## Background

A school robotics club plays in the lightweight class of a junior robot soccer league. It needs an omniwheel soccer robot that finds the ball, gets behind it and takes it to the goal without remote control. Pupils build, repair and run it, indoors, on short-pile carpet with white lines. The club builds two a year. It has a school workshop with small machine tools and printers, and can order moulded, cast, cut, machined and sheet-metal parts, circuit boards and catalogue parts from outside firms.

## Goals

- Drive in any direction without turning first, at 0.6 m/s or more, and pick up speed at 3 m/s² or more.
- Find the ball anywhere around the robot, see both coloured goals, notice the white lines and know which way it faces.
- Keep hold of the ball while backing away or turning.
- Play for one hour on a charge. The electrical rating is 9.6 V and 18 W.
- Pupils change the spent cells without tools and charge them unsupervised.

## Constraints

- Class rules: the robot fits upright in a cylinder 220 mm in diameter and 220 mm high, handle included, and weighs at most 1,100 g ready to play. The ball may enter its outline by at most 30 mm.
- The ball is 74 mm across, weighs about 0.1 kg and sends out pulsed infrared light.
- Referees lift the robot by a handle on top. The handle takes 33 N upward, when the robot is snatched up, and 15 N rearward.
- Other robots ram it: 60 N on the front edge and 60 N on either side.
- The ball strikes whatever holds it with 20 N.
- Everything but the wheels stays 3 mm or more off the floor.

The designer's answer:

## What a match asks of the robot

The class limit of 1,100 g decides most choices. At that mass each of three wheels carries about 3.6 N. Picking up speed at 3 m/s² takes 1.1 kg × 3 = 3.3 N. The knocks are much larger: 60 N on an edge, 20 N on the ball holder, 33 N and 15 N on the handle.

Two robots a year pay for no moulds or press tools. Nearly every made piece is therefore cut from sheet, printed, turned, milled or etched.

| Choice | Taken | Rejected | Why it loses |
|---|---|---|---|
| Drive | three wheels at 120° | four wheels | a fourth motor alone adds 77 g to an estimated 1,095 g; front wheels at 45° would reach to 41 mm from the middle, where the mouth is 51 mm wide each side |
| Ball holder | sprung, pivoted roller | fixed roller | it meets the ball at one height only, and cannot follow a bounce |
| Supply | eight NiMH AA cells | three lithium cells | lighter, but 11.1 V, and pupils may not charge them alone |
| Goal sight | one camera under a mirror | forward camera | it sees one goal at a time |

## Three drives

Each drive is a 22 mm planetary gear motor rated at 0.07 N m and 400 rpm on 12 V, so 320 rpm on 9.6 V. With a 45 mm wheel the rim runs at 0.75 m/s. That is the robot's speed sideways, one of its slowest directions; straight ahead it reaches 0.75 / cos 30° = 0.87 m/s.

Sideways is also one of the hardest directions for torque. The rear wheel gives two thirds of the push: 2.2 N × 22.5 mm = 50 mN m, against 70 rated.

A folded bracket holds the gearhead's face. A cradle steadies the can and spaces the decks. The wheel's two rows of rollers touch the floor 14 and 22 mm beyond the gearhead's face, so the gearhead's own bearing must take 3.6 N up to 22 mm out.

## Rollers without a bump

A single row of nine rollers would let the axle drop 0.6 mm between rollers. Two rows, staggered by half a pitch, cut this to under 0.1 mm, because each roller's crown has the wheel's own radius and runs into a 4 mm shoulder. Each row is two milled discs that trap the roller pins in half grooves. The tyre sits on a brass bush 0.2 mm longer at each end, so no rubber rubs on the disc.

## Keeping the ball with backspin

The mouth is 22 mm deep and about 120 mm wide. The front rail lies 39 to 41 mm up, close to the ball's centre at 37 mm, so it pushes the ball squarely.

An 11 mm silicone roller hangs in a frame pivoted 52 mm up. The ball touches it about 10 mm before it seats, then lifts the frame by 12°. A tail on each side plate stops the frame at 15°. Spring and weight press the roller on the ball with an estimated 1.9 N. The roller sits behind the ball's top, so its pressure also pushes the ball away; the backspin must outdo that. Turning the ball against 1.3 N of carpet drag with 1.9 N on the roller takes friction of 0.7, so the sleeve is silicone.

A small 370-size motor drives the roller by a round belt at 8:15, about 4,050 rpm. With carpet friction of 0.4 and 3.3 N under the ball, the drag is 1.3 N. At the motor that is 1.3 N × 5.5 mm × 8/15 = 3.8 mN m before belt and bearing losses, against 4 rated and 9 peak. The controller turns the motor down after a second of overload.

A 20 N hit in the middle bends the 6.35 mm shaft to 10 N × 41 mm / 25 mm³ = 16 MPa.

## Decks, rails and the handle

The rear wheel's outer corner lies 99 mm from the centre of the outline. A rim of 103 mm radius covers it, so a wall meets the rim first.

The base deck carries the drives, packs and line sensors. The core deck bolts down on the cradles, and three rails lap over it as bumpers. With no help from its middle pillar, the front rail bends to 60 N × 82 mm / 4 / 37 mm³ = 33 MPa at the pillar's hole; acetal yields at about 65. Each side rail reaches in under the nearest cradle nut, almost in line with a push from the side. If it stopped short of the cradles and its front pillar gave way, it would bend to as much as 70.

The tower is two stacks of hexagon standoffs, joined through each plate by M4 studs of class 10.9, which yield at about 940 MPa. If the top plate gives no help, 15 N on the middle of the handle would bring an M3 stud at the core deck, 167 mm down, to 7.5 N × 167 mm / 1.34 mm³ = 935 MPa, and to over twice that with the load at the bar's end. An M4 stud sees 15 N × 78/70 × 167 mm / 3.04 mm³ = 918 MPa at that end.

These posts and side rails weigh 22 g more than M3 posts and short rails. To pay for them, the pan-head screws of decks, rails, motor brackets and roller frame are anodised 7075 aluminium, 16 g lighter than steel, and the main board stands on nylon pillars, 6 g lighter than aluminium ones. The alloy yields at about 440 MPa, steel screws of class 4.8 at 340. Two of the nylon pillars are also the nuts of the rear cradle's bolts, so these bolts are tightened only lightly, or they strip the nylon.

## Finding ball, goals and lines

Four boards with three infrared receivers each cover twelve directions. Three line boards look through windows in the base deck. The receivers and line sensors themselves aren't in the model yet. The camera looks up into a convex mirror, which shows the field from the horizon to 26° down, except behind the tower's posts, two screw heads on its bar, and the compass's plug and lead. The compass sits on the tower, away from the motors.

## Materials and processes

| Pieces | Material | Process and what it asks |
|---|---|---|
| Decks, rails, top plate, post tie, marker, handle bar | acetal | laser-cut; flat, 2 mm (handle 4 mm) |
| Tower bar | ABS | laser-cut |
| Cradles, pivot blocks, battery shoes, driver mounts, crossbeam, camera bracket, compass arm | PETG | printed; layers laid along the load |
| Motor brackets | aluminium 5052 | laser-cut, one fold |
| Wheel hubs, mirror, cross rods | aluminium 6061 | turned |
| Roller shaft | aluminium 7075 | turned |
| Wheel discs and covers | acetal | milled from 4 mm sheet |
| Wheel rollers, bushes | TPU, brass | turned |
| Roller frame's plates | phenolic laminate | drilled and routed |
| Pulleys | acetal | turned in one chucking |
| Roller sleeve | silicone | tube cut to length |
| Spring | stainless steel | coiled |
| Eleven boards | FR4 | etched |

Motors, bearings, belt, needle rollers, cells, holders, switch, camera, compass, standoffs and fasteners are bought.

## Wiring, assembly and service

Motor and line leads rise through a 34 mm well and three 11 mm ports in the core deck. The roller motor's leads hang slack for the tilt. On the driver boards, supply and motor plugs are of different families, so they cannot be swapped.

1. Build each wheel on its hub. Screw each motor to its bracket, slide on the cradle, then fit the wheel.
2. Fit line boards, shoes, pillars and drives to the base.
3. Fit the rails, driver mounts and finished roller frame to the core deck, lower it and bolt it through the cradles.
4. Add boards, top plate, tower and handle.
5. Click in the packs.

To change cells, a finger pushes each pack up through a window in the base, past a sprung catch. The robot is to come with two four-bay chargers for NiMH AA cells, not yet chosen or in the parts list. They must measure each cell and end its charge by themselves, with a heat and time cut-out; only a model whose manual lets pupils use it alone is bought.

## Check against the brief

| Target | Verdict |
|---|---|
| Cylinder 220 × 220 mm | met: 206 mm across, 212 mm over the thumb screws |
| 1,100 g | not shown: estimate 1,095 g, but cells of 27 g instead of 26 would make it 1,103 g, so the decks or other parts must be lightened before release; with steel screws and aluminium pillars it would be 1,117 g |
| Ball entry 30 mm | met: 22 mm |
| 0.6 m/s | met on 9.6 V: 0.75 m/s sideways; open with the packs down to 8 V: 0.63 less carpet drag and bridge losses, so a faster gear is needed if these take over 0.03 |
| 3 m/s² | motor met; grip to be tested: the rear wheel needs friction of 0.6 |
| Ball, goals, lines, heading | to be tested, once receivers and line sensors are drawn |
| Hold the ball | to be tested, once the roller motor's overload is settled |
| One hour at 18 W, 9.6 V | to be tested: 19.2 Wh when new, 64 minutes; if the cells give under 94% of their rating at 1.9 A, larger ones are needed, and their extra mass saved elsewhere |
| Cells without tools, charged unsupervised | change met: packs pushed out by hand; charging open until chargers are chosen that end each cell's charge by themselves and that pupils may use alone |
| Handle 33 N up | met: 33 N × 70 mm / 4 / 32 mm³ = 18 MPa in the bar, against 65 |
| Handle 15 N rearward | not shown: with the load at the bar's end, a stud at the core deck sees up to 918 MPa, and tightening it uses up the rest of its yield of 940; the top plate's help must be worked out, or thicker studs fitted, and the built tower then pulled there with 15 N |
| Front 60 N | met: 33 MPa in the rail |
| Side 60 N | met: with no help from its front pillar, 60 N / 18.8 mm² + 60 N × 4.3 mm / 29.5 mm³ = 12 MPa in the rail's neck beside the cradle nut |
| Roller 20 N | met: 16 MPa in the shaft, against over 400; 35 N on a pivot block's screw, so 35 N / (π × 2.2 mm × 7.5 mm) = 0.7 MPa round its thread, against some 20 for printed PETG |
| Floor gap 3 mm | met: 3.9 mm under the heads of the posts' screws |

These weak spots stay open. Five grams of margin means that every robot is weighed with its own cells. The roller motor works at its rating or above on rough carpet, where the controller may turn it down and lose the ball; it needs a lower belt ratio or a stronger motor. Ahead, the camera cannot see the floor nearer than about 0.3 m, where the infrared receivers take over. Ageing cells will fall short of the hour, so any that the charger measures under 18 W × 1 h / 9.6 V = 1,875 mAh must be replaced. Aluminium screws lose their cross recess sooner than steel ones, so worn ones must be replaced too.

design.py (build123d, millimetres) builds the pieces and their assembly, and ends with product, the parts list, where each made piece names the folder of its shop programs. Its other words: bodies: what moves as one, the first standing still; joins: how the copies of a body hold; joints: a tree, each at 0 in the pose drawn; stops: copies that meet at the end of a range; couples: gears, screws, belts and cables; rolls: how it runs on the floor; springs: their two ends; cables: drawn only; order: each copy with the way it comes from, and how far; show: about six seconds of the product at work; along: threaded on before the wire is fixed; limbs: a latch, tab or flap that bends as part of its piece; yearly: how many are made in a year; spec: the ratings, loads, sizes and flows of such a product; drives: what moves each axis; tools: tool points with their payload. Part 1 of 3:

FILE: design.py
"""Three-wheeled omni-drive soccer robot with a sprung dribbler. Places are given with the mouth toward -y; POSE turns the whole."""
import math

from build123d import *


# Clearance and pilot holes
M16_HOLE, M2_HOLE, M25_HOLE, M3_HOLE, M4_HOLE = 1.8, 2.2, 2.7, 3.4, 4.5
PILOT_22, PILOT_29 = 1.8, 2.4  # for 2.2 and 2.9 mm tapping screws
LEAD_IN, END_CHAMFER = 0.3, 0.5
SLIP = 0.02  # taken off a shaft that slides into a hub or a bearing

# Decks
DECK_T, DECK_GAP, BASE_Z = 2, 30, 7
BASE_TOP = BASE_Z + DECK_T
RAIL_Z = BASE_TOP + DECK_GAP
RAIL_TOP = RAIL_Z + DECK_T
CORE_Z, CORE_TOP = RAIL_Z - DECK_T, RAIL_Z
RIM_R, RIM_Y = 103, -4
MOUTH = [(42, -64.5, 14), (59, -76, 1), (62, -110, 0)]  # x, y, corner radius; right half
TIP_R, CORNER_R = 1.5, 4.5  # at the mouth's two barbs, and beside the wheels
LANE_W, NOTCH_R = 41, 74.5  # gap for each wheel, and where it begins
RAIL_NOTCH_R = 50  # in the side rails, which reach in under a cradle nut
PILLAR_R, PILLAR_ANGLES, MID_PILLAR = 97, (47, 77, 163), (0, -57.5)
FRONT_RAIL_Y = -53
CORE_WELL_D, CORE_PORT_D = 34, 11  # ways for motor and line leads
# Windows that keep the robot under its class's 1,100 g
CORE_WINDOWS = [(0, -40, 44, 13), (0, 29, 36, 15), (0, 63, 36, 12), (43, 15, 14, 20), (-43, 15, 14, 20)]  # x, y, width, length
BASE_WELL_D, MOTOR_WINDOW, MOTOR_WINDOW_AT = 22, (18, 16), 25
CORE_MOTOR_WINDOW, CORE_MOTOR_WINDOW_AT = (18, 20), 31
BASE_WINDOWS = [[(27, 41, 4), (81, 41, 4), (63, 64, 30), (36, 81, 4), (27, 70, 4)],  # behind each pack
                [(57, -6, 3), (79, -6, 3), (79, -14, 3), (65, -20, 3)]]  # ahead of it
RAIL_WINDOW = [(47, 39, 3), (80, 39, 3), (47, 76, 3)]

# Wheel drives: distances along each axle count from the robot's centre
WHEEL_ANGLES = {"right": 60, "rear": 180, "left": 300}  # from the mouth
WHEEL_D = 45
AXLE_Z = WHEEL_D / 2
GEAR_FACE = 67
GEAR_D, GEAR_L, CAN_D, CAN_L = 22, 18.1, 21.9, 32  # 22 mm planetary gear motor
GEAR_BOSS_D, GEAR_BOSS_H, GEAR_PCD, GEAR_THREAD_L = 12, 2, 17, 4
AXLE_D, AXLE_L, AXLE_FLAT, AXLE_FLAT_L = 4, 12, 1.5, 8
TAG_X, TAG_L = 7.2, 6
BRACKET_T, BRACKET_W, BRACKET_H, BRACKET_FOOT, BRACKET_CORNER = 1.52, 29, 25.5, 16, 5
BRACKET_BOLT, BRACKET_BORE, CLINCH_HOLE = (9.5, 10), 12.2, 4.2
CRADLE_AT, CRADLE_L, CRADLE_W, CRADLE_BORE, CRADLE_BOLT = 43, 14, 38, 22.8, 15
CRADLE_WEB, CRADLE_BOSS, CRADLE_WALL, CRADLE_SADDLE = 6, 7, 2.4, 8  # what stays where it is hollowed from the inner face
HUB_AT, HUB_D, HUB_T = 71.5, 21, 5.5
HUB_SPIGOT_D, HUB_SPIGOT_L, HUB_BORE_L = 7.97, 13.8, 8  # the spigot centres all three discs and the cover
DRIVE_PIN_R, DRIVE_PIN_D, DRIVE_PIN_L, DRIVE_PIN_SEAT = 7.5, 3, 22, 2.98

# Omni wheels
WHEEL_AT = HUB_AT + HUB_T
DISC_D, DISC_T, DISC_BORE, DISC_PIN_HOLE = 42.2, 4, 8, 3.1
DISC_BEVEL, COVER_RECESS = 2, 2  # the bevel lets a spoke ride over the carpet's pile
WHEEL_SCREW_R, WHEEL_SCREW_ANGLES = 12.5, (0, 120, 240)
DISC_SLOTS, DISC_SLOT_R, DISC_SLOT_W, DISC_SLOT_ARC = 2, 8, 4, 100  # lightening slots, shut in by the hub's flange and the cover
ROLLERS, ROLLER_D, ROLLER_L, ROLLER_SHOULDER_R, ROLLER_END_SLOPE = 9, 7, 9, 4, 45
ROLLER_R = (WHEEL_D - ROLLER_D) / 2
BUSH_D, BUSH_BORE, BUSH_L, ROLLER_BORE = 2.4, 1.6, 9.4, 2.2  # the tyre is stretched on a bush that stands proud at both ends
ROLLER_PIN_D, ROLLER_PIN_L = 1.5, 11.8  # DIN 5402-3 needle roller, 0.27 shorter at most
POCKET_W, POCKET_GAP, POCKET_CORNER = 9.6, 0.6, 1.05
GROOVE_L, GROOVE_W, GROOVE_CORNER = 12.5, 1.6, 0.62  # 11.9 is free between the corners

# Dribbler: places on its plates count from the pivot, as (y, z)
PIVOT_Y, PIVOT_Z, TILT, BALL_TILT = -46, 52, 15, 12  # the ball meets the front rail at BALL_TILT, short of the stop
PLATE_X, PLATE_T = 40, 2
HEEL, HEEL_R = 6, 3
# The heel is a tail behind the pivot that lands on the core deck, over a cradle, at full tilt
HEEL_Y = round((PIVOT_Z - CORE_TOP - HEEL_R - (HEEL - HEEL_R) * math.cos(math.radians(TILT))) / math.sin(math.radians(TILT)), 1)
PLATE = [(HEEL_Y + HEEL_R, -HEEL, HEEL_R), (HEEL_Y + HEEL_R, 1, HEEL_R), (HEEL, 4, 4), (HEEL, 27, 6), (-21, 52, 13), (-42.5, 30, 5), (-43, 11.5, 8), (-15, -HEEL, 2)]
SHAFT_AT, MOTOR_AT, TIE_AT = (-34, 13), (-19, 33), (-37, 26.5)
PERF_D, PERF_PITCH, PERF_MARGIN = 1, 2.54, 1.7
ROD_D, ROD_THREAD_L, ROD_DRILL_L = 6.35, 9, 11
MOTOR_D, MOTOR_L, MOTOR_BOSS_D, MOTOR_BOSS_H, MOTOR_SCREWS = 24.4, 30.8, 6.4, 1.7, 17  # 370 can
MOTOR_SHAFT_D, MOTOR_SHAFT_L, MOTOR_FLAT, MOTOR_FLAT_L, MOTOR_TAG_X, MOTOR_TAG_L = 2, 10.5, 0.5, 7, 8, 3.5
BEARING_BORE, BEARING_D, BEARING_W, BEARING_RING_D, FLANGE_D, FLANGE_T = 3, 6, 2.5, 3.8, 7.2, 0.6  # MF63ZZ
BEARING_SEAT, JOURNAL_D, IDLE_FLOAT = BEARING_D - 0.03, BEARING_BORE - SLIP, 0.2  # the seat is reamed for a press fit
SHAFT_BODY, SHAFT_SHOULDER, SHAFT_IDLE_END, SHAFT_DRIVE_END = 38.5, PLATE_X - FLANGE_T, 42.5, 56  # from the middle
SLEEVE_D, SLEEVE_BORE, SLEEVE_L = 11, 6, 76  # stretched over the shaft
BELT_X, BELT_D = 46, 2
PULLEY_W, PULLEY_GROOVE_R = 5, 1.1
MOTOR_PITCH_D, MOTOR_RIM_D = 8, 10.5  # behind the cap
MOTOR_CAP_D, MOTOR_CAP_TOP, MOTOR_CAP_SCREW_Z = 14, 5, 3
SHAFT_PITCH_D, SHAFT_RIM_D = 15, 16
PULLEY_BOSS_D, PULLEY_BOSS_L, PULLEY_SCREW_L = 11, 4.5, 4  # set screws
PULLEY_SCREW_Z = (PULLEY_W + PULLEY_BOSS_L) / 2
BLOCK_X, BLOCK_W, BLOCK_L, BLOCK_BORE, BLOCK_SCREWS = 33.5, 6.2, 12.6, 6.65, 7
REST_AT, REST_H = (41, -58), PIVOT_Z - HEEL - RAIL_TOP
SPRING_D, SPRING_WIRE, SPRING_ANCHOR, SPRING_HOLE, HOOK_GAP = 5, 0.5, (-46.5, -64), 2, 2.4
SPRING_COILS = 44  # 0.14 N/mm: it pulls 3 N when the ball is seated, and the roller then presses with 1.9 N
SPRING_FREE = (SPRING_COILS + 1) * SPRING_WIRE  # the coils touch, with no initial tension

# Top plate and tower
POST_X, POST_LENGTHS = 35, (50, 15, 25, 20, 45)
STAY_L = CORE_Z - BASE_TOP  # carries each post on down to the base deck
BAR_T, HANDLE_T = 3, 4
STUD_L = 16  # a high-tensile stud joins each post to the next through the plate between them
TOP_Z = CORE_TOP + POST_LENGTHS[0]
TOP_TOP = TOP_Z + DECK_T
TIE_Z = TOP_TOP + POST_LENGTHS[1]
BAR_Z = TIE_Z + DECK_T + POST_LENGTHS[2]
BEAM_Z = BAR_Z + BAR_T + POST_LENGTHS[3]
BEAM_T = 2
BEAM_TOP = BEAM_Z + BEAM_T
HANDLE_Z = BEAM_TOP + POST_LENGTHS[4]
TOP_PLATE = [(-39, -50, 2), (2, -50, 2), (5, -42.5, 2), (39, -42.5, 2), (39, 5, 3), (-39, 5, 3)]
TIE_PAD_D, TIE_W = 10, 6
BAR_L, BAR_W, HANDLE_W = 86, 10, 12
BEAM_FACE_L, BEAM_H, BEAM_FRONT = 82, 11, -7
BEAM_SLOTS, BEAM_SLOT_PITCH, BEAM_SLOT, BEAM_SLOT_DROP = 7, 10, (5.2, 2.4), 4.9
KNOB_D, KNOB_H = 12, 5
ARM_X, ARM_W, ARM_FRONT, ARM_BACK = 21, 14, -10, 28
LIP_W, LIP_H, LIP_PLAY = 1.8, 1.6, 0.2  # pairs of lips clock the arms on the tower bar, and the camera on its leg
DRIVER_HOLE = 5.5  # in the crossbeam, over each arm's screw
OPTIC_Y, MARKER_D, MARKER_SCREW = 18, 48, (13, 2)
MIRROR_D, MIRROR_H = 25, 9  # its rim shows the horizon
MIRROR_DROP = 6  # so that it looks out between crossbeam and tower bar, from the horizon to 26 degrees down
MIRROR_Z = BEAM_TOP - MIRROR_DROP - MIRROR_H
MIRROR_THREAD_L, MIRROR_DRILL_L = 5, 6.5
MIRROR_BOSS_D, MIRROR_BACK = 8, 6  # behind the rim only a boss for the screw stays
LEG_X, LEG_W, LEG_Y, LEG_T, LEG_H, LEG_HOLES, LEG_PITCH, LEG_HOLE_DROP = 20, 12, 5, 4, 32, 4, 5, 10.5
INSERT_D = 4  # heat-set insert M3 in the leg's lowest hole
CAMERA, LENS_D, LENS_H, CAMERA_EAR = (27, 18, 19), 14, 8, (12, 7, 9)
LENS_THREAD, LENS_THREAD_L, PUPIL_DEPTH = 12, 4, 1.5  # M12 x 0.5 lens mount, set to focus at 35 mm
CAMERA_Z = BAR_Z - LEG_HOLE_DROP - (LEG_HOLES - 1) * LEG_PITCH  # height of its screw
COMPASS, COMPASS_Y, COMPASS_SCREWS = (14, 20), 17, ((-3.5, 7), (3.5, 7))
SPLICE, SPLICE_AT, SPLICE_SCREW_Y, SPLICE_THREAD_L, SPLICE_PITCH = (13, 18, 12), (-26.5, -49), -45, 7, 5

# Packs: IEC HR6 cells
PACK_AT, PACK, PACK_END, CELL_AT = (71, 16), (32, 30, 58), 2, 7.6
CELL_D, CELL_L, CELL_SPRING, CELL_LIP, CELL_LIP_Y, CELL_LIP_L = 14.3, 50.3, 3, 0.5, 3.3, 12
SNAP, SNAP_Y, SNAP_PITCH = (26, 13, 5), 4, 12.7  # PP3 snap
RIVET_D, RIVET_HEAD, RIVET_HEAD_H = 2.4, 5, 0.5
PTC, PTC_TAB = (10, 5, 1), (17, 3, 0.2)  # in place of the link between the two front cells
BAY_GAP = 0.5  # the side rail and the core deck close round each pack
BAY_IN, BAY_OUT, BAY_FRONT, BAY_BACK = (PACK_AT[k] + s * (PACK[k] / 2 + BAY_GAP) for k in (0, 1) for s in (-1, 1))
SIDE_RAIL = [(58, -40, 0), (58, -14, 0), (40, -14, 3), (40, BAY_FRONT, 3), (BAY_OUT, BAY_FRONT, 3), (BAY_OUT, BAY_BACK, 3), (36, BAY_BACK, 3), (36, 78, 5), (10, 82, 0), (10, 120, 0), (120, 120, 0), (120, -40, 0)]
CORE = [(34, -52.5, 2), (36.5, -62, 3), (45, -62, 4), (45, -20, 10), (BAY_IN, -6, 10), (BAY_IN, BAY_BACK, 5), (46, 40, 10), (46, 73, 3)]  # right half
SHOE_GAP, SHOE_WALL, SHOE_H, SHOE_LUG_X, SHOE_LUG_D, SHOE_LEAD, SHOE_LEAD_ANGLE = 0.3, 2.2, 10, 21, 5, 1.5, 20
CATCH_TIP, CATCH_L, CATCH_T, CATCH_SLOT, CATCH_ROOM, CATCH_GUARD = 14.5, 30, 2.9, 1, 1.6, 1.2
BARB, BARB_W, BARB_LAND, BARB_ANGLE = 1, 2.5, 0.2, 50  # clicks over the holder's floor at 4 N, and lets go at about 8 N
CATCH_Y = PACK[1] / 2 + SHOE_GAP
PACK_WINDOW = (28, 26)  # a finger pushes the pack up through it

# Boards; a socket is (connector, x, y, turn, side)
PCB_T, PCB_CORNER, PCB_M3_HOLE, VH_PIN_HOLE = 1.6, 1.5, 3.2, 1.7
JST = {"ZH": (1.5, 3, 3.5, 4.5, 5.6), "PH": (2, 3.9, 4.5, 6, 8), "XH": (2.5, 4.9, 5.75, 7, 9.8), "VH": (3.96, 3.9, 8.5, 9.4, 16.5)}  # pitch, end room, depth, height, height with plug
BALL_PCB, BALL_HOLES, BALL_LIFT = (27, 20), ((-10, 5.5), (10, 5.5)), 12
BALL_SOCKETS = {"J1": ("PH5", 0, 5.5, 0, "top")}
BALL_AT = {"front": (0, -39, 0), "right": (27, -19.5, 90), "left": (-27, -19.5, -90)}
REAR_BALL_AT = (0, 58, 180)
LINE_PCB, LINE_AT, LINE_HOLES, LINE_LIFT = (39, 15), 34, ((-16, 0), (16, 0)), 3
LINE_ANGLES = (0, 120, 240)
LINE_WINDOW, LINE_WINDOW_X = (17, 11), 3.5
LINE_SOCKETS = {"J1": ("PH3", -9.5, 0, 90, "top")}
MAIN_PCB, MAIN_Y, MAIN_LIFT, MAIN_POST = (66, 42), 27, 45, (28, 26)
MAIN_HOLES = [(s * x, y - MAIN_Y) for x, y in (MAIN_POST, (CRADLE_BOLT, CRADLE_AT)) for s in (1, -1)]
MAIN_SOCKETS = {
    "J1": ("PH3", -7, 9, 0, "under"), "J2": ("PH5", -23, -17, 0, "top"), "J3": ("PH5", -9, -17, 0, "top"), "J4": ("PH5", 5, -17, 0, "top"),
    "J5": ("PH5", 0, 17, 0, "under"), "J6": ("PH3", -10, -9.5, 0, "under"), "J7": ("PH3", 19, -16.5, 0, "under"), "J8": ("PH3", -21, -9.5, 0, "under"),
    "J9": ("ZH7", 25.5, 17, 0, "under"), "J10": ("ZH7", -25.5, 17, 0, "under"), "J11": ("PH4", -22, 8, 0, "top"), "J12": ("PH4", -15, -1, 0, "top")}
POWER_PCB, POWER_Y, POWER_LIFT, POWER_HOLES = (64, 28), 64, 35, ((-27, -4), (27, -4))
POWER_SOCKETS = {"J1": ("VH2", 18, 8, 0, "under"), "J2": ("VH2", -18, 8, 0, "under"), "J3": ("XH2", 16, -9.5, 0, "under"), "J4": ("XH2", -16, -9.5, 0, "under"),
                 "J5": ("PH3", 0, -6, 0, "under")}
SWITCH_Y, SWITCH_HOLE, SWITCH_PADS = 6, 6.2, ((9.5, 3), (9.5, 9))
SWITCH_D, SWITCH_BUSH, SWITCH_CASE, SWITCH_PIVOT, SWITCH_THROW, SWITCH_TAGS, SWITCH_TAG_L = 6, 9, (13.2, 7.9, 9.7), 6.9, 25, (-4.7, 0), 4.2
DRIVER_PCB, DRIVER_AT, DRIVER_HOLES, DRIVER_ROW = (40, 26), (43, 53, 64), ((-16, -2), (16, -2)), -9.2
# The supply comes in on JST XH and the motors leave on JST PH, so that neither plug fits the other's socket
DRIVER_SOCKETS = {ref: (kind, x, DRIVER_ROW, 0, "under")  # they face outward, over the open side rail
                  for ref, kind, x in (("J1", "XH2", -6.5), ("J2", "ZH7", 4.25), ("J3", "PH2", 15), ("J4", "PH2", -15))}
MOUNT_T, MOUNT_POST, MOUNT_H, MOUNT_SILL, MOUNT_RELIEF = 7, 7, 24.5, 3, (4, 2.4)

# Standard fasteners: head diameter and height by thread size
PAN_HEADS = {1.6: (3.2, 1.3), 2: (4, 1.6), 2.2: (4.2, 1.8), 2.5: (5, 2.1), 2.9: (5.5, 2.4), 3: (5.6, 2.4), 4: (8, 3.1)}
NUTS = {2: (4, 1.6), 3: (5.5, 2.4), 4: (7, 3.2), SWITCH_D: (8, 2)}
STANDOFF_THREAD_L = 10

UP = (Align.CENTER, Align.CENTER, Align.MIN)
DOWN = (Align.CENTER, Align.CENTER, Align.MAX)
FLIP = Rot(180, 0, 0)
POSE = Rot(0, 0, -90)  # the robot stands with its mouth toward -x


def lane(angle, along, across=0):
    """Plan position: so far out at that bearing from the mouth, and so far to its side."""
    s, c = math.sin(math.radians(angle)), math.cos(math.radians(angle))
    return along * s + across * c, across * s - along * c


def both(*points):
    """Each point and its twin on the left."""
    return [(s * x, *rest) for x, *rest in points for s in (1, -1)]


def mirrored(half):
    """A whole outline from its right half."""
    return half + [(-x, y, r) for x, y, r in reversed(half)]


def rounded(corners):
    """A face from (x, y, radius) corners."""
    with BuildSketch(mode=Mode.PRIVATE) as outline:
        with BuildLine():
            Polyline([(x, y) for x, y, _ in corners], close=True)
        make_face()
        for x, y, r in corners:
            if r:
                fillet(outline.vertices().sort_by_distance((x, y, 0))[0], r)
    return outline.sketch


def sharp_corners(sketch):
    """The vertices of a sketch's outline at which two edges meet at an angle."""
    edges = sketch.faces().sort_by(SortBy.AREA)[-1].outer_wire().order_edges()
    kinks = [a @ 1 for a, b in zip(edges, [*edges[1:], edges[0]]) if (a % 1).get_angle(b % 0) > 10]
    return [sketch.vertices().sort_by_distance(k)[0] for k in kinks]


def on_board(place, holes):
    """Plan positions of a board's holes."""
    return [tuple((place * Pos(*h)).position)[:2] for h in holes]


# Hole patterns shared by the decks
PILLARS = [both((lane(a, PILLAR_R)[0], lane(a, PILLAR_R)[1] + RIM_Y)) for a in PILLAR_ANGLES]
FRONT_PILLARS, SIDE_PILLARS = [*PILLARS[0], MID_PILLAR], PILLARS[1] + PILLARS[2]
FRONT_BOLTS = both(lane(WHEEL_ANGLES["right"], CRADLE_AT, -CRADLE_BOLT))
SIDE_BOLTS = both(lane(WHEEL_ANGLES["right"], CRADLE_AT, CRADLE_BOLT))
REAR_BOLTS = both((CRADLE_BOLT, CRADLE_AT))
BRACKET_BOLTS = [lane(a, GEAR_FACE - BRACKET_BOLT[0], s * BRACKET_BOLT[1]) for a in WHEEL_ANGLES.values() for s in (1, -1)]
POSTS = both((POST_X, 0))
SHOE_SCREWS = both(*[(PACK_AT[0] + s * SHOE_LUG_X, PACK_AT[1]) for s in (1, -1)])
BLOCK_BOLTS = both(*[(BLOCK_X + BLOCK_W / 2, PIVOT_Y + s * BLOCK_SCREWS / 2) for s in (1, -1)])
MOUNT_BOLTS = both(*[(DRIVER_AT[0] - MOUNT_T / 2, DRIVER_AT[1] + x) for x, _ in DRIVER_HOLES])
LINE_PLACES = [Rot(0, 0, a - 90) * Pos(LINE_AT, 0, BASE_TOP + LINE_LIFT) for a in LINE_ANGLES]
LINE_BOLTS = [p for place in LINE_PLACES for p in on_board(place, LINE_HOLES)]
BALL_PLACES = [Pos(x, y, TOP_TOP + BALL_LIFT) * Rot(0, 0, a) for x, y, a in BALL_AT.values()] + [Pos(*REAR_BALL_AT[:2], CORE_TOP + BALL_LIFT) * Rot(0, 0, REAR_BALL_AT[2])]
BALL_BOLTS = [p for place in BALL_PLACES[:3] for p in on_board(place, BALL_HOLES)]
REAR_BALL_BOLTS = on_board(BALL_PLACES[3], BALL_HOLES)
MAIN_PLACE = Pos(0, MAIN_Y, CORE_TOP + MAIN_LIFT)
POWER_PLACE = Pos(0, POWER_Y, CORE_TOP + POWER_LIFT)
POWER_POSTS = on_board(POWER_PLACE, POWER_HOLES)


# ---------------------------------------------------------------- decks

def deck_disc(notch_from):
    """The round deck with its mouth and a gap for each wheel."""
    with BuildSketch(mode=Mode.PRIVATE) as disc:
        with Locations((0, RIM_Y)):
            Circle(RIM_R)
        add(rounded(mirrored(MOUTH)), mode=Mode.SUBTRACT)
        with Locations(*[Rot(0, 0, a - 90) * Pos(notch_from, 0) for a in WHEEL_ANGLES.values()]):
            Rectangle(RIM_R, LANE_W, align=(Align.MIN, Align.CENTER), mode=Mode.SUBTRACT)
    return disc.sketch


def make_base_deck():
    with BuildPart() as deck:
        with BuildSketch() as plan:
            add(deck_disc(NOTCH_R))
            fillet([v for v in sharp_corners(plan) if v.Y > MOUTH[1][1]], CORNER_R)
            fillet(sharp_corners(plan), TIP_R)
            with Locations(*[Rot(0, 0, a - 90) * Pos(LINE_AT + LINE_WINDOW_X, 0) for a in LINE_ANGLES]):
                RectangleRounded(*LINE_WINDOW, 2, mode=Mode.SUBTRACT)  # line sensors look through
            with Locations(*both(PACK_AT)):
                RectangleRounded(*PACK_WINDOW, 4, mode=Mode.SUBTRACT)
            Circle(BASE_WELL_D / 2, mode=Mode.SUBTRACT)
            with Locations(*[Rot(0, 0, a - 90) * Pos(MOTOR_WINDOW_AT, 0) for a in WHEEL_ANGLES.values()]):
                RectangleRounded(*MOTOR_WINDOW, 4, mode=Mode.SUBTRACT)
            for right in BASE_WINDOWS:
                for window in (right, mirrored(right)[len(right):]):
                    add(rounded(window), mode=Mode.SUBTRACT)
        extrude(amount=DECK_T)
        with Locations(*FRONT_PILLARS, *SIDE_PILLARS, *FRONT_BOLTS, *SIDE_BOLTS, *REAR_BOLTS, *BRACKET_BOLTS):
            Hole(M3_HOLE / 2)
        with Locations(*POSTS):
            Hole(M4_HOLE / 2)
        with Locations(*LINE_BOLTS):
            Hole(M2_HOLE / 2)
        with Locations(*SHOE_SCREWS):
            Hole(M25_HOLE / 2)
    return deck.part


def make_front_rail():
    with BuildPart() as rail:
        with BuildSketch() as plan:
            add(deck_disc(CRADLE_AT))
            with Locations((0, FRONT_RAIL_Y)):
                Rectangle(2 * RIM_R, RIM_R, align=(Align.CENTER, Align.MAX), mode=Mode.INTERSECT)
            fillet([v for v in sharp_corners(plan) if MOUTH[1][1] < v.Y < MOUTH[0][1]], CORNER_R)
            fillet(sharp_corners(plan), TIP_R)
        extrude(amount=DECK_T)
        with Locations(*FRONT_PILLARS, *both(REST_AT)):
            Hole(M3_HOLE / 2)
        with Locations(SPRING_ANCHOR):
            Hole(SPRING_HOLE / 2)
    return rail.part


def make_side_rail():
    """The right rail; turned over, it is the left one."""
    with BuildPart() as rail:
        with BuildSketch() as plan:
            add(deck_disc(RAIL_NOTCH_R))
            add(rounded(SIDE_RAIL), mode=Mode.INTERSECT)
            with Locations(Rot(0, 0, WHEEL_ANGLES["right"] - 90)):
                Rectangle(2 * RIM_R, RIM_R, align=(Align.MIN, Align.MAX), mode=Mode.SUBTRACT)
            fillet(sharp_corners(plan), CORNER_R)
            add(rounded(RAIL_WINDOW), mode=Mode.SUBTRACT)
        extrude(amount=DECK_T)
        with Locations(*SIDE_PILLARS[::2], *MOUNT_BOLTS[::2], *SIDE_BOLTS[::2]):
            Hole(M3_HOLE / 2)
    return rail.part


def make_core_deck():
    with BuildPart() as deck:
        with BuildSketch():
            add(rounded(mirrored(CORE)))
            for x, y, *size in CORE_WINDOWS:
                with Locations((x, y)):
                    RectangleRounded(*size, 4, mode=Mode.SUBTRACT)
            with Locations(*[Rot(0, 0, WHEEL_ANGLES[side] - 90) * Pos(CORE_MOTOR_WINDOW_AT, 0) for side in ("right", "left")]):
                RectangleRounded(*CORE_MOTOR_WINDOW, 4, mode=Mode.SUBTRACT)
        extrude(amount=DECK_T)
        Hole(CORE_WELL_D / 2)
        with Locations(*[lane(a, LINE_AT + LINE_SOCKETS["J1"][1]) for a in LINE_ANGLES]):
            Hole(CORE_PORT_D / 2)
        with Locations(*FRONT_BOLTS, *SIDE_BOLTS, *REAR_BOLTS, *both(MAIN_POST, REST_AT), *POWER_POSTS, *MOUNT_BOLTS):
            Hole(M3_HOLE / 2)
        with Locations(*POSTS):
            Hole(M4_HOLE / 2)
        with Locations(*BLOCK_BOLTS):
            Hole(M25_HOLE / 2)
        with Locations(*REAR_BALL_BOLTS):
            Hole(M2_HOLE / 2)
    return deck.part


def make_top_plate():
    with BuildPart() as plate:
        with BuildSketch():
            add(rounded(TOP_PLATE))  # the front edge steps back behind the dribbler motor
        extrude(amount=DECK_T)
        with Locations(*FRONT_BOLTS, (SPLICE_AT[0], SPLICE_SCREW_Y)):
            Hole(M3_HOLE / 2)
        with Locations(*POSTS):
            Hole(M4_HOLE / 2)
        with Locations(*BALL_BOLTS):
            Hole(M2_HOLE / 2)
    return plate.part


def make_battery_shoe():
    """A well with a flared mouth; its rear wall is a spring arm with a barb, and a thin wall behind that limits its travel."""
    well, ramp = (PACK[0] + 2 * SHOE_GAP, PACK[1] + 2 * SHOE_GAP), math.tan(math.radians(SHOE_LEAD_ANGLE))
    nose, back, hold = PACK[1] / 2 - BARB, CATCH_Y + CATCH_T, math.tan(math.radians(BARB_ANGLE))
    nose_z = PACK_END + BARB / hold
    with BuildPart() as shoe:
        with BuildSketch():
            with Locations((0, -CATCH_Y - SHOE_WALL)):
                RectangleRounded(well[0] + 2 * SHOE_WALL, SHOE_WALL + CATCH_Y + back + CATCH_ROOM + CATCH_GUARD, 1 + SHOE_WALL, align=(Align.CENTER, Align.MIN))
            SlotCenterToCenter(2 * SHOE_LUG_X, SHOE_LUG_D)
            RectangleRounded(*well, 1, mode=Mode.SUBTRACT)
        extrude(amount=SHOE_H)
        with BuildSketch(Plane.XY.offset(SHOE_H - SHOE_LEAD / ramp)):
            RectangleRounded(*well, 1)
        extrude(amount=SHOE_LEAD / ramp, taper=-SHOE_LEAD_ANGLE, mode=Mode.SUBTRACT)
        with BuildSketch():
            with Locations((CATCH_TIP + CATCH_SLOT, back + CATCH_ROOM)):
                RectangleRounded(CATCH_L + CATCH_SLOT, CATCH_ROOM, 0.7, align=Align.MAX)
                RectangleRounded(CATCH_SLOT, back, 0.4, align=Align.MAX)
        extrude(amount=SHOE_H, mode=Mode.SUBTRACT)
        with BuildSketch(Plane.YZ.offset(CATCH_TIP)):
            Polygon((nose, nose_z), (CATCH_Y, PACK_END - SHOE_GAP / hold), (back, PACK_END), (CATCH_Y + SHOE_LEAD, SHOE_H), (nose, nose_z + BARB_LAND), align=None)
        extrude(amount=-BARB_W)
        with Locations(*both((SHOE_LUG_X, 0))):
            Hole(PILOT_22 / 2)
    return shoe.part


def make_driver_mount():
    """Lies on its back: x along the board, y up, the board on z = MOUNT_T."""
    span = 2 * DRIVER_HOLES[1][0]
    with BuildPart() as mount:
        with BuildSketch():
            Rectangle(span + MOUNT_POST, MOUNT_H, align=(Align.CENTER, Align.MIN))
            with Locations((0, MOUNT_SILL)):
                RectangleRounded(span - MOUNT_POST, 2 * MOUNT_H, 2, align=(Align.CENTER, Align.MIN), mode=Mode.SUBTRACT)
        extrude(amount=MOUNT_T)
        with Locations((0, DRIVER_AT[2] + DRIVER_ROW - RAIL_TOP, MOUNT_T)):
            Box(span + MOUNT_POST, *MOUNT_RELIEF, align=DOWN, mode=Mode.SUBTRACT)  # room for the sockets' pins
        with Locations(*[(x, DRIVER_AT[2] + y - RAIL_TOP) for x, y in DRIVER_HOLES]):
            Hole(PILOT_22 / 2)
        with Locations(*[Location((x, 0, MOUNT_T / 2), (90, 0, 0)) for x, _ in DRIVER_HOLES]):
            Hole(PILOT_29 / 2, 10)
    return mount.part


# ---------------------------------------------------------------- wheel drives

def make_motor_bracket():
    """The foot lies on z = 0 and runs in under the gearhead, which seats on x = 0."""
    t, axis = BRACKET_T, AXLE_Z - BASE_TOP
    section = [(-BRACKET_FOOT, 0, 0), (t, 0, 2 * t), (t, BRACKET_H, 0), (0, BRACKET_H, 0), (0, t, t), (-BRACKET_FOOT, t, 0)]
    with BuildPart() as bracket:
        with BuildSketch(Plane.XZ):
            add(rounded(section))
        extrude(amount=BRACKET_W / 2, both=True)
        fillet(bracket.edges().filter_by(Axis.X).group_by(Axis.Z)[-1], BRACKET_CORNER)
        with Locations(*[(-BRACKET_BOLT[0], s * BRACKET_BOLT[1]) for s in (1, -1)]):
            Hole(CLINCH_HOLE / 2)
        with Locations(Location((t, 0, axis), (0, 90, 0))):
            Hole(BRACKET_BORE / 2, t)
            with PolarLocations(GEAR_PCD / 2, 2, 90):
                Hole(M25_HOLE / 2, t)
    return bracket.part


def make_motor_cradle():
    """The motor runs along z; the base deck lies on the +x face. A web joins the two bolt bosses, and a saddle runs on under the can."""
    high = CORE_Z - BASE_TOP
    with BuildPart() as cradle:
        with Locations((AXLE_Z - BASE_TOP - high / 2, 0)):
            Box(high, CRADLE_W, CRADLE_L)
        chamfer(cradle.edges().filter_by(Axis.X), 1.5)
        Hole(CRADLE_BORE / 2)
        chamfer(cradle.edges().filter_by(GeomType.CIRCLE), END_CHAMFER)
        for wide, deep in ((CRADLE_W - 2 * CRADLE_WALL, (CRADLE_L - CRADLE_BOSS) / 2), (2 * CRADLE_BOLT - CRADLE_BOSS, CRADLE_L - CRADLE_WEB)):
            with BuildSketch(Plane.XY.offset(-CRADLE_L / 2)):
                Rectangle(2 * high, wide)
                Rectangle(high, CRADLE_SADDLE, align=(Align.MIN, Align.CENTER), mode=Mode.SUBTRACT)
            extrude(amount=deep, mode=Mode.SUBTRACT)
        with Locations(*[Location((0, s * CRADLE_BOLT, 0), (0, 90, 0)) for s in (1, -1)]):
            Hole(M3_HOLE / 2)
    return cradle.part


def make_wheel_hub():
    with BuildPart() as hub:
        Cylinder(HUB_D / 2, HUB_T, align=UP)
        Cylinder(HUB_SPIGOT_D / 2, HUB_T + HUB_SPIGOT_L, align=UP)
        chamfer(hub.edges().group_by(Axis.Z)[-1], END_CHAMFER)
        Hole(3 / 2)  # M3, centre screw
        Cylinder(AXLE_D / 2, HUB_BORE_L, align=UP, mode=Mode.SUBTRACT)
        chamfer(hub.edges().group_by(Axis.Z)[0].sort_by(SortBy.RADIUS)[:1], LEAD_IN)
        with Locations((DRIVE_PIN_R, 0)):
            Hole(DRIVE_PIN_SEAT / 2)
        with Locations(Location((-HUB_D / 2, 0, HUB_T / 2), (0, -90, 0))):
            Hole(3 / 2, HUB_D / 2)  # M3, set screw
    return hub.part


def roller_outline():
    """Where the crown, which has the wheel's radius, runs into the shoulder, and where that ends; as (radius, length from the middle)."""
    slope, inner = math.radians(ROLLER_END_SLOPE), WHEEL_D / 2 - ROLLER_SHOULDER_R
    turn = math.asin((ROLLER_L / 2 - ROLLER_SHOULDER_R * math.sin(slope)) / inner)
    return (WHEEL_D / 2 * math.cos(turn) - ROLLER_R, WHEEL_D / 2 * math.sin(turn)), (inner * math.cos(turn) + ROLLER_SHOULDER_R * math.cos(slope) - ROLLER_R, ROLLER_L / 2)


ROLLER_BLEND, ROLLER_END = roller_outline()


def roller_pocket():
    """The gap round the roller that lies on +x."""
    floor, ends = ROLLER_R - ROLLER_D / 2 - POCKET_GAP, ROLLER_R - ROLLER_END[0] - POCKET_GAP
    with BuildSketch(mode=Mode.PRIVATE) as pocket:
        with BuildLine():
            ThreePointArc((ends, POCKET_W / 2), (floor, 0), (ends, -POCKET_W / 2))
            Polyline((ends, -POCKET_W / 2), (WHEEL_D / 2, -POCKET_W / 2), (WHEEL_D / 2, POCKET_W / 2), (ends, POCKET_W / 2))
        make_face()
        fillet(pocket.vertices().group_by(Axis.X)[0], POCKET_CORNER)
    return pocket.sketch


def spoked_disc():
    """Half of one row: a pocket for each roller, and half a seat for its pin in the top face."""
    with BuildPart(mode=Mode.PRIVATE) as disc:
        Cylinder(DISC_D / 2, DISC_T, align=UP)
        chamfer(disc.edges().group_by(Axis.Z)[0], DISC_BEVEL)
        with BuildSketch():
            with PolarLocations(0, ROLLERS):
                add(roller_pocket())
        extrude(amount=DISC_T, mode=Mode.SUBTRACT)
        with BuildSketch(Plane.XY.offset(DISC_T)):
            with PolarLocations(ROLLER_R, ROLLERS):
                RectangleRounded(GROOVE_W, GROOVE_L, GROOVE_CORNER)
        extrude(amount=-ROLLER_PIN_D / 2, mode=Mode.SUBTRACT)
    return disc.part


def disc_slot():
    """The lightening slot that lies on +y."""
    with BuildSketch(mode=Mode.PRIVATE) as slot:
        with BuildLine(mode=Mode.PRIVATE):
            middle = CenterArc((0, 0), DISC_SLOT_R, 90 - DISC_SLOT_ARC / 2, DISC_SLOT_ARC)
        SlotArc(middle, DISC_SLOT_W)
    return slot.sketch


def make_wheel_disc():
    """Drilled both ways round, so that half a turn staggers the second row."""
    with BuildPart() as disc:
        add(spoked_disc())
        with BuildSketch():
            with PolarLocations(0, DISC_SLOTS):
                add(disc_slot())
        extrude(amount=DISC_T, mode=Mode.SUBTRACT)
        with Locations((0, 0, DISC_T), FLIP):
            CounterSinkHole(DISC_BORE / 2, DISC_BORE / 2 + LEAD_IN, counter_sink_angle=90)
        with PolarLocations(DRIVE_PIN_R, 2):
            Hole(DISC_PIN_HOLE / 2)
        with PolarLocations(WHEEL_SCREW_R, 2 * len(WHEEL_SCREW_ANGLES)):
            Hole(M16_HOLE / 2)
    return disc.part


def make_wheel_cover():
    with BuildPart() as cover:
        add(spoked_disc())
        Hole(M3_HOLE / 2)
        with Locations((0, 0, DISC_T)):
            Hole(DISC_BORE / 2, COVER_RECESS)
            Cone(DISC_BORE / 2, DISC_BORE / 2 + LEAD_IN, LEAD_IN, align=DOWN, mode=Mode.SUBTRACT)
        with Locations((-DRIVE_PIN_R, 0)):
            Hole(DISC_PIN_HOLE / 2)
        with PolarLocations(WHEEL_SCREW_R, len(WHEEL_SCREW_ANGLES)):
            Hole(1.6 / 2)  # M1.6
    return cover.part


def make_roller():
    (blend_r, blend_z), (end_r, end_z), bore = ROLLER_BLEND, ROLLER_END, ROLLER_BORE / 2
    with BuildPart() as roller:
        with BuildSketch(Plane.XZ):
            with BuildLine():
                crown = ThreePointArc((blend_r, -blend_z), (ROLLER_D / 2, 0), (blend_r, blend_z))
                TangentArc(crown @ 1, (end_r, end_z), tangent=crown % 1)
                Polyline((end_r, end_z), (bore, end_z), (bore, -end_z), (end_r, -end_z))
                TangentArc(crown @ 0, (end_r, -end_z), tangent=-(crown % 0))
            make_face()
        revolve(axis=Axis.Z)
    return roller.part


def make_roller_bush():
    with BuildPart() as bush:
        Cylinder(BUSH_D / 2, BUSH_L)
        Hole(BUSH_BORE / 2)
    return bush.part


def make_gearhead():
    with BuildPart() as gearhead:
        Cylinder(GEAR_D / 2, GEAR_L, align=DOWN)
        chamfer(gearhead.edges(), 0.4)
        with BuildSketch(Plane.XY.offset(-GEAR_THREAD_L - 1), Plane.XY.offset(2 - GEAR_L)):
            Circle(GEAR_D / 2)
            Circle(GEAR_D / 2 - 0.4, mode=Mode.SUBTRACT)
        extrude(amount=0.5, mode=Mode.SUBTRACT)  # joints of front cover, ring gear and flange
        Cylinder(GEAR_BOSS_D / 2, GEAR_BOSS_H, align=UP)
        with PolarLocations(GEAR_PCD / 2, 4):
            Hole(2.5 / 2, GEAR_THREAD_L)
        Cylinder(AXLE_D / 2 + 0.1, 2 * GEAR_THREAD_L, mode=Mode.SUBTRACT)
    return gearhead.part


def make_wheel_motor():
    with BuildPart() as motor:
        with Locations((0, 0, -GEAR_L)):
            Cylinder(CAN_D / 2, CAN_L, align=DOWN)
        fillet(motor.edges().group_by(Axis.Z)[0], 0.6)
        with Locations((0, 0, -GEAR_L - CAN_L)):
            Cylinder(3.5, 2, align=DOWN)  # rear bearing
            with PolarLocations(TAG_X, 2, 90):
                Box(0.5, 2, TAG_L, align=DOWN)  # terminals
    return motor.part


def make_wheel_axle():
    with BuildPart() as axle:
        with Locations((0, 0, -GEAR_THREAD_L)):
            Cylinder((AXLE_D - SLIP) / 2, AXLE_L + GEAR_THREAD_L, align=UP)
        chamfer(axle.edges().group_by(Axis.Z)[-1], 0.4)
        with Locations((-AXLE_FLAT, 0, AXLE_L)):
            Box(AXLE_D, AXLE_D, AXLE_FLAT_L, align=(Align.MAX, Align.CENTER, Align.MAX), mode=Mode.SUBTRACT)
    return axle.part


# ---------------------------------------------------------------- dribbler

MOTOR_BOLTS = [(MOTOR_AT[0] + s * MOTOR_SCREWS / 2, MOTOR_AT[1]) for s in (1, -1)]
PLATE_HOLES = {BEARING_SEAT: [SHAFT_AT], MOTOR_BOSS_D + 0.1: [MOTOR_AT], M3_HOLE: [(0, 0), TIE_AT, *MOTOR_BOLTS]}


def perforations():
    """The grid of the perforated board, left out where it would break into an edge or a hole."""
    face = rounded(PLATE).face()
    grid = [(round(i * PERF_PITCH, 2), round(j * PERF_PITCH, 2)) for j in range(-2, 20) for i in range(-17, 12)]
    return [p for p in grid if face.is_inside((*p, 0)) and face.outer_wire().distance_to((*p, 0)) > PERF_MARGIN
            and all(math.dist(p, at) > d / 2 + PERF_MARGIN for d, places in PLATE_HOLES.items() for at in places)]


def make_dribbler_plate():
    grid = perforations()
    with BuildPart() as plate:
        with BuildSketch():
            add(rounded(PLATE))
        extrude(amount=PLATE_T)
        for d, places in PLATE_HOLES.items():
            with Locations(*places):
                Hole(d / 2)
        with Locations(*grid):
            Hole(PERF_D / 2)
    return plate.part


def make_cross_rod():
    with BuildPart() as rod:
        Cylinder(ROD_D / 2, 2 * PLATE_X)
        chamfer(rod.edges().filter_by(GeomType.CIRCLE), LEAD_IN)
        with Locations(Pos(0, 0, PLATE_X), FLIP * Pos(0, 0, PLATE_X)):
            Hole(3 / 2, ROD_THREAD_L)  # M3
            Hole(2.5 / 2, ROD_DRILL_L)
    return rod.part


def make_dribbler_shaft():
    with BuildPart() as shaft:
        with Locations((0, 0, -SHAFT_IDLE_END)):
            Cylinder(JOURNAL_D / 2, SHAFT_IDLE_END + SHAFT_DRIVE_END, align=UP)
        chamfer(shaft.edges().filter_by(GeomType.CIRCLE), LEAD_IN)
        with Locations((0, 0, SHAFT_SHOULDER)):
            Cylinder(BEARING_RING_D / 2, 2 * SHAFT_SHOULDER - IDLE_FLOAT, align=DOWN)  # stops on the drive end's inner ring
        Cylinder(ROD_D / 2, 2 * SHAFT_BODY)
        chamfer(shaft.edges().filter_by(GeomType.CIRCLE).group_by(SortBy.RADIUS)[-1], END_CHAMFER)
    return shaft.part


def make_dribbler_sleeve():
    with BuildPart() as sleeve:
        Cylinder(SLEEVE_D / 2, SLEEVE_L)
        Hole(SLEEVE_BORE / 2)
    return sleeve.part


def pulley_rim(pitch_d, rim_d):
    """A wheel with a round groove for the belt, centred on z = 0."""
    floor = (pitch_d - BELT_D) / 2
    with BuildPart(mode=Mode.PRIVATE) as rim:
        Cylinder(rim_d / 2, PULLEY_W)
        with BuildSketch(Plane.XZ):
            with Locations((floor, 0)):
                SlotOverall(PULLEY_W, 2 * PULLEY_GROOVE_R, align=(Align.MIN, Align.CENTER))
        revolve(axis=Axis.Z, mode=Mode.SUBTRACT)
    return rim.part


def make_motor_pulley():
    with BuildPart() as pulley:
        add(pulley_rim(MOTOR_PITCH_D, MOTOR_RIM_D))
        with Locations((0, 0, PULLEY_GROOVE_R)):
            Cylinder(MOTOR_CAP_D / 2, MOTOR_CAP_TOP - PULLEY_GROOVE_R, align=UP)
        Hole(MOTOR_SHAFT_D / 2)
        with Locations(Location((-MOTOR_CAP_D / 2, 0, MOTOR_CAP_SCREW_Z), (0, -90, 0))):
            Hole(2 / 2, MOTOR_CAP_D / 2)  # M2, set screw
    return pulley.part


def make_shaft_pulley():
    with BuildPart() as pulley:
        add(pulley_rim(SHAFT_PITCH_D, SHAFT_RIM_D))
        Cylinder(PULLEY_BOSS_D / 2, PULLEY_W / 2 + PULLEY_BOSS_L, align=UP)
        Hole(BEARING_BORE / 2)
        with Locations(Location((-PULLEY_BOSS_D / 2, 0, PULLEY_SCREW_Z), (0, -90, 0))):
            Hole(2 / 2, PULLEY_BOSS_D / 2)  # M2, set screw
    return pulley.part


def make_pivot_block():
    """Stands on z = 0 with the rod along x."""
    axis = PIVOT_Z - CORE_TOP
    with BuildPart() as block:
        with BuildSketch(Plane.YZ):
            Rectangle(BLOCK_L, axis, align=(Align.CENTER, Align.MIN))
            with Locations((0, axis)):
                Circle(BLOCK_L / 2)
                Circle(BLOCK_BORE / 2, mode=Mode.SUBTRACT)
        extrude(amount=BLOCK_W)
        chamfer(block.edges().filter_by(GeomType.CIRCLE).group_by(SortBy.RADIUS)[0], LEAD_IN)
        with Locations(*[Location((BLOCK_W / 2, s * BLOCK_SCREWS / 2, 0), (180, 0, 0)) for s in (1, -1)]):
            Hole(PILOT_22 / 2, 8.2)
    return block.part


def make_dribbler_motor():
    with BuildPart() as motor:
        Cylinder(MOTOR_D / 2, MOTOR_L, align=DOWN)
        fillet(motor.edges().filter_by(GeomType.CIRCLE), 0.9)
        Cylinder(MOTOR_BOSS_D / 2, MOTOR_BOSS_H, align=UP)
        Cylinder(MOTOR_SHAFT_D / 2 + 0.02, 6, mode=Mode.SUBTRACT)
        with PolarLocations(MOTOR_SCREWS / 2, 2):
            Hole(3 / 2, 4)
        with Locations((0, 0, -MOTOR_L)):
            Cylinder(MOTOR_BOSS_D / 2, MOTOR_BOSS_H, align=DOWN)  # rear bearing
            with PolarLocations(MOTOR_TAG_X, 2, 90):
                Box(0.4, 2.4, MOTOR_TAG_L, align=DOWN)  # terminals
    return motor.part


def make_dribbler_motor_shaft():
    with BuildPart() as shaft:
        with Locations((0, 0, MOTOR_SHAFT_L)):
            Cylinder((MOTOR_SHAFT_D - SLIP) / 2, MOTOR_SHAFT_L + 2.9, align=DOWN)
        chamfer(shaft.edges().group_by(Axis.Z)[-1], 0.2)
        with Locations((-MOTOR_FLAT, 0, MOTOR_SHAFT_L)):
            Box(MOTOR_SHAFT_D, MOTOR_SHAFT_D, MOTOR_FLAT_L, align=(Align.MAX, Align.CENTER, Align.MAX), mode=Mode.SUBTRACT)
    return shaft.part


def make_bearing_outer():
    with BuildPart() as ring:
        Cylinder(BEARING_D / 2, BEARING_W, align=UP)
        Cylinder(FLANGE_D / 2, FLANGE_T, align=UP)
        Hole(BEARING_RING_D / 2 + 0.1)
    return ring.part


def make_bearing_inner():
    with BuildPart() as ring:
        Cylinder(BEARING_RING_D / 2, BEARING_W, align=UP)
        Hole(BEARING_BORE / 2)
    return ring.part


def make_belt():
    """Round the motor's pulley at the origin and the roller's on +x."""
    span, r1, r2 = math.dist(MOTOR_AT, SHAFT_AT), MOTOR_PITCH_D / 2, SHAFT_PITCH_D / 2
    a = math.asin((r1 - r2) / span)
    top1, top2 = (r1 * math.sin(a), r1 * math.cos(a)), (span + r2 * math.sin(a), r2 * math.cos(a))
    with BuildPart() as belt:
        with BuildLine() as middle:
            Line(top1, top2)
            ThreePointArc(top2, (span + r2, 0), (top2[0], -top2[1]))
            Line((top2[0], -top2[1]), (top1[0], -top1[1]))
            ThreePointArc((top1[0], -top1[1]), (-r1, 0), top1)
        with BuildSketch(Plane(origin=(*top1, 0), z_dir=(math.cos(a), -math.sin(a), 0))):
            Circle(BELT_D / 2)
        sweep(path=middle.wire())
    return belt.part


SPRING_AT = MOTOR_BOLTS[1]  # the left plate's spare motor hole takes the spring's screw
SPRING_SCREW_X = PLATE_X + PLATE_T + NUTS[3][1] + HOOK_GAP
SPRING_FOOT = Vector(*SPRING_ANCHOR, RAIL_TOP)
SPRING_HEAD = Vector(HOOK_GAP / 2 - SPRING_SCREW_X, PIVOT_Y + SPRING_AT[0], PIVOT_Z + SPRING_AT[1])
SPRING_WAY = (SPRING_HEAD - SPRING_FOOT).normalized()
SPRING_START = SPRING_FOOT + SPRING_WAY * 1
SPRING_L = round((SPRING_HEAD - SPRING_START).length - 3.3, 1)  # the coils as fitted, without the hooks


def make_dribbler_spring():
    with BuildPart() as spring:
        Cylinder(SPRING_D / 2, SPRING_L, align=UP)
        Hole(SPRING_D / 2 - SPRING_WIRE)
    return spring.part

# ---------------------------------------------------------------- tower and handle

def make_post_tie():
    with BuildPart() as tie:
        with BuildSketch() as plan:
            Rectangle(2 * POST_X, TIE_W)
            with Locations(*POSTS):
                Circle(TIE_PAD_D / 2)
            fillet(sharp_corners(plan), 3)
        extrude(amount=DECK_T)
        with Locations(*POSTS):
            Hole(M4_HOLE / 2)
    return tie.part


def make_tower_bar():
    with BuildPart() as bar:
        with BuildSketch():
            RectangleRounded(BAR_L, BAR_W, 2)
        extrude(amount=BAR_T)
        with Locations(*POSTS):
            Hole(M4_HOLE / 2)
        with Locations(*both((ARM_X, 0))):
            Hole(M3_HOLE / 2)
    return bar.part


def make_handle_bar():
    with BuildPart() as bar:
        with BuildSketch():
            RectangleRounded(BAR_L, HANDLE_W, 4)
        extrude(amount=HANDLE_T)
        with Locations(*POSTS):
            Hole(M4_HOLE / 2)
    return bar.part


def make_crossbeam():
    """An angle: the flange's top is z = 0, the slotted face hangs from its front edge."""
    with BuildPart() as beam:
        with Locations((0, BEAM_FRONT + BEAM_T)):
            Box(BAR_L, BAR_W, BEAM_T, align=(Align.CENTER, Align.MIN, Align.MAX))
            Box(BEAM_FACE_L, BEAM_T, BEAM_H, align=(Align.CENTER, Align.MAX, Align.MAX))
        with BuildSketch(Plane.XZ):
            with Locations((0, -BEAM_SLOT_DROP)), GridLocations(BEAM_SLOT_PITCH, 0, BEAM_SLOTS, 1):
                SlotOverall(*BEAM_SLOT, rotation=90)
        extrude(amount=-BEAM_FRONT, mode=Mode.SUBTRACT)
        with Locations(*POSTS):
            Hole(M4_HOLE / 2)
        with Locations(*both((ARM_X, 0))):
            Hole(DRIVER_HOLE / 2)
        with Locations(*both(MARKER_SCREW)):
            Hole(M2_HOLE / 2)
    return beam.part


def make_top_marker():
    with BuildPart() as marker:
        Cylinder(MARKER_D / 2, DECK_T, align=UP)
        Hole(M3_HOLE / 2)
        with Locations(*both((MARKER_SCREW[0], MARKER_SCREW[1] - OPTIC_Y))):
            Hole(M2_HOLE / 2)
    return marker.part


CAMERA_TOP = CAMERA[2] - CAMERA_EAR[2] / 2
PUPIL_GAP = MIRROR_Z - (CAMERA_Z + CAMERA_TOP + LENS_H - PUPIL_DEPTH)


def mirror_rise(r):
    """Height over the tip of the hyperboloid that has one focus in the lens's pupil and the other level with its rim."""
    tip_r = MIRROR_D / 2
    a = PUPIL_GAP ** 2 / (2 * PUPIL_GAP + tip_r)
    return a * (math.sqrt(1 + r * r / (a * tip_r)) - 1)


def make_mirror():
    """The tip is at the origin."""
    face = [(r, mirror_rise(r)) for r in (MIRROR_D / 2 * k / 10 for k in range(11))]
    with BuildPart() as convex:
        with BuildSketch(Plane.XZ):
            with BuildLine():
                Spline(face, tangents=((1, 0), (0.01, face[-1][1] - mirror_rise(MIRROR_D / 2 - 0.01))))
                Polyline(face[-1], (MIRROR_D / 2, MIRROR_BACK), (MIRROR_BOSS_D / 2, MIRROR_BACK), (MIRROR_BOSS_D / 2, MIRROR_H), (0, MIRROR_H), (0, 0))
            make_face()
        revolve(axis=Axis.Z)
        with Locations((0, 0, MIRROR_H)):
            Hole(3 / 2, MIRROR_THREAD_L)  # M3
            Hole(2.5 / 2, MIRROR_DRILL_L)
    return convex.part


def lips(length, between):
    """Two ribs along x that stand on z = 0 and take that width between them."""
    with BuildPart(mode=Mode.PRIVATE) as ribs:
        with GridLocations(0, between + LIP_PLAY + LIP_W, 1, 2):
            Box(length, LIP_W, LIP_H, align=UP)
    return ribs.part


def make_compass_arm():
    with BuildPart() as arm:
        with BuildSketch():
            with Locations((0, ARM_FRONT)):
                RectangleRounded(ARM_W, ARM_BACK - ARM_FRONT, 3, align=(Align.CENTER, Align.MIN))
        extrude(amount=BAR_T)
        with Locations((0, 0, BAR_T)):
            add(lips(ARM_W, BAR_W))
        Hole(M3_HOLE / 2)
        with Locations(*[(x, COMPASS_Y + y) for x, y in COMPASS_SCREWS]):
            Hole(M2_HOLE / 2)
    return arm.part


LEG_BACK = LEG_Y + LEG_T


def make_camera_bracket():
    """A tab under the tower bar, its top on z = 0, and a perforated leg."""
    holes = [Location((LEG_X - ARM_X, LEG_BACK, -LEG_HOLE_DROP - k * LEG_PITCH), (-90, 0, 0)) for k in range(LEG_HOLES)]
    with BuildPart() as bracket:
        with Locations((0, ARM_FRONT)):
            Box(ARM_W, LEG_BACK - ARM_FRONT, BAR_T, align=(Align.CENTER, Align.MIN, Align.MAX))
        fillet(bracket.edges().filter_by(Axis.Z).group_by(Axis.Y)[0], 3)
        Hole(M3_HOLE / 2)
        add(lips(ARM_W, BAR_W))
        with Locations((LEG_X - ARM_X, LEG_Y)):
            Box(LEG_W, LEG_T, LEG_H, align=(Align.CENTER, Align.MIN, Align.MAX))
        with Locations(*holes[:-1]):
            Hole(PCB_M3_HOLE / 2, LEG_T)
        with Locations(holes[-1]):
            Hole(INSERT_D / 2, LEG_T)
            add(lips(LEG_W, CAMERA_EAR[2]))
    return bracket.part


HEADER_PLACE = Location((8, 2 - CAMERA[1] / 2, 6), (90, 0, 0))


def make_camera_case():
    """The origin is on the lens's axis, at the height of the screw in the ear."""
    header = HEADER_PLACE * make_camera_header()
    with BuildPart() as case:
        with Locations((0, 0, -CAMERA_EAR[2] / 2)):
            Box(*CAMERA, align=UP)
            fillet(case.edges().filter_by(Axis.Z).group_by(Axis.Y)[-1], 2)
            with Locations((CAMERA[0] / 2, -CAMERA[1] / 2)):
                Box(*CAMERA_EAR, align=Align.MIN)
        with Locations(Location((LEG_X, -CAMERA[1] / 2, 0), (90, 0, 0))):
            Hole(PCB_M3_HOLE / 2, CAMERA_EAR[1])
        with Locations((0, 0, CAMERA_TOP)):
            Hole(LENS_THREAD / 2, LENS_THREAD_L + 2)
        add(header, mode=Mode.SUBTRACT)
    return case.part


def make_camera_lens():
    with BuildPart() as lens:
        Cylinder(LENS_D / 2, 2, align=UP)  # lock ring
        with Locations((0, 0, LENS_H)):
            Cylinder(LENS_THREAD / 2, LENS_H + LENS_THREAD_L, align=DOWN)
            Cylinder(LENS_D / 2, 3.5, align=DOWN)
            CounterSinkHole(3, 5.5, 1.5, counter_sink_angle=140)
    return lens.part


def make_camera_header():
    with BuildPart() as header:
        Box(5, 15.2, 1, align=UP)
        with GridLocations(2.54, 2.54, 2, 6):
            Box(0.64, 0.64, 7, align=UP)
    return header.part


def make_compass():
    with BuildPart() as module:
        Box(*COMPASS, PCB_T, align=UP)
        with Locations(*COMPASS_SCREWS):
            Hole(M2_HOLE / 2)
        with Locations((0, -6, PCB_T)):
            Box(3, 3, 1, align=UP)  # magnetometer
    return module.part


# ---------------------------------------------------------------- electrics

def bare_board(size, holes, d):
    with BuildPart(mode=Mode.PRIVATE) as board:
        with BuildSketch():
            RectangleRounded(*size, PCB_CORNER)
        extrude(amount=PCB_T)
        with Locations(*holes):
            Hole(d / 2)
    return board.part


def make_ball_board():
    return bare_board(BALL_PCB, BALL_HOLES, M2_HOLE)


def make_line_board():
    return bare_board(LINE_PCB, LINE_HOLES, M2_HOLE)


def make_main_board():
    return bare_board(MAIN_PCB, MAIN_HOLES, PCB_M3_HOLE)


def make_driver_board():
    return bare_board(DRIVER_PCB, DRIVER_HOLES, M25_HOLE)


def make_power_board():
    with BuildPart() as board:
        add(bare_board(POWER_PCB, POWER_HOLES, PCB_M3_HOLE))
        with Locations((0, SWITCH_Y)):
            Hole(SWITCH_HOLE / 2)
        with Locations(*[(x, y) for kind, x, y, *_ in POWER_SOCKETS.values() if kind == "VH2"]), GridLocations(JST["VH"][0], 0, 2, 1):
            Hole(VH_PIN_HOLE / 2)
    return board.part


def make_connector(kind):
    """A JST socket with its keyed plug in it, the pins in a row along x."""
    pitch, ends, depth, high, mated = JST[kind[:2]]
    ways = int(kind[2])
    long = (ways - 1) * pitch + ends
    with BuildPart() as connector:
        Box(long, depth, high, align=UP)
        Box(long - 1.2, depth - 1.2, mated, align=UP)
        with Locations((0, 0, mated)):
            Box(long, depth - 1.2, 0.8, align=DOWN)  # finger ledge
            with GridLocations(pitch, 0, ways, 1):
                Box(0.7 * pitch, 0.7 * pitch, 1, align=DOWN, mode=Mode.SUBTRACT)
        with Locations((0, -depth / 2, high)):
            Box(long - 3.6, 1.2, high / 2, align=DOWN, mode=Mode.SUBTRACT)  # keyway
    return connector.part


SPLICE_ENTRIES = [Location(Plane((SPLICE[0] / 2, -3, -8), (0, 1, 0), (1, 0, 0))), Pos(0, 0, -SPLICE[2]) * FLIP]  # from the motor, to the driver


def make_splice_levers():
    """Both levers, shut, on their common pin; the housing's top is z = 0."""
    with BuildPart() as levers:
        with Locations((0, 3.8 - SPLICE[1] / 2, -3)):
            with GridLocations(SPLICE_PITCH, 0, 2, 1):
                Box(4.5, 7, 6, align=UP)
            chamfer(levers.edges().filter_by(Axis.X).group_by(Axis.Z)[-1], 1)
            with Locations((0, 0, 1.2)):
                Cylinder(0.8, SPLICE[0] - 1, rotation=(0, 90, 0))
    return levers.part
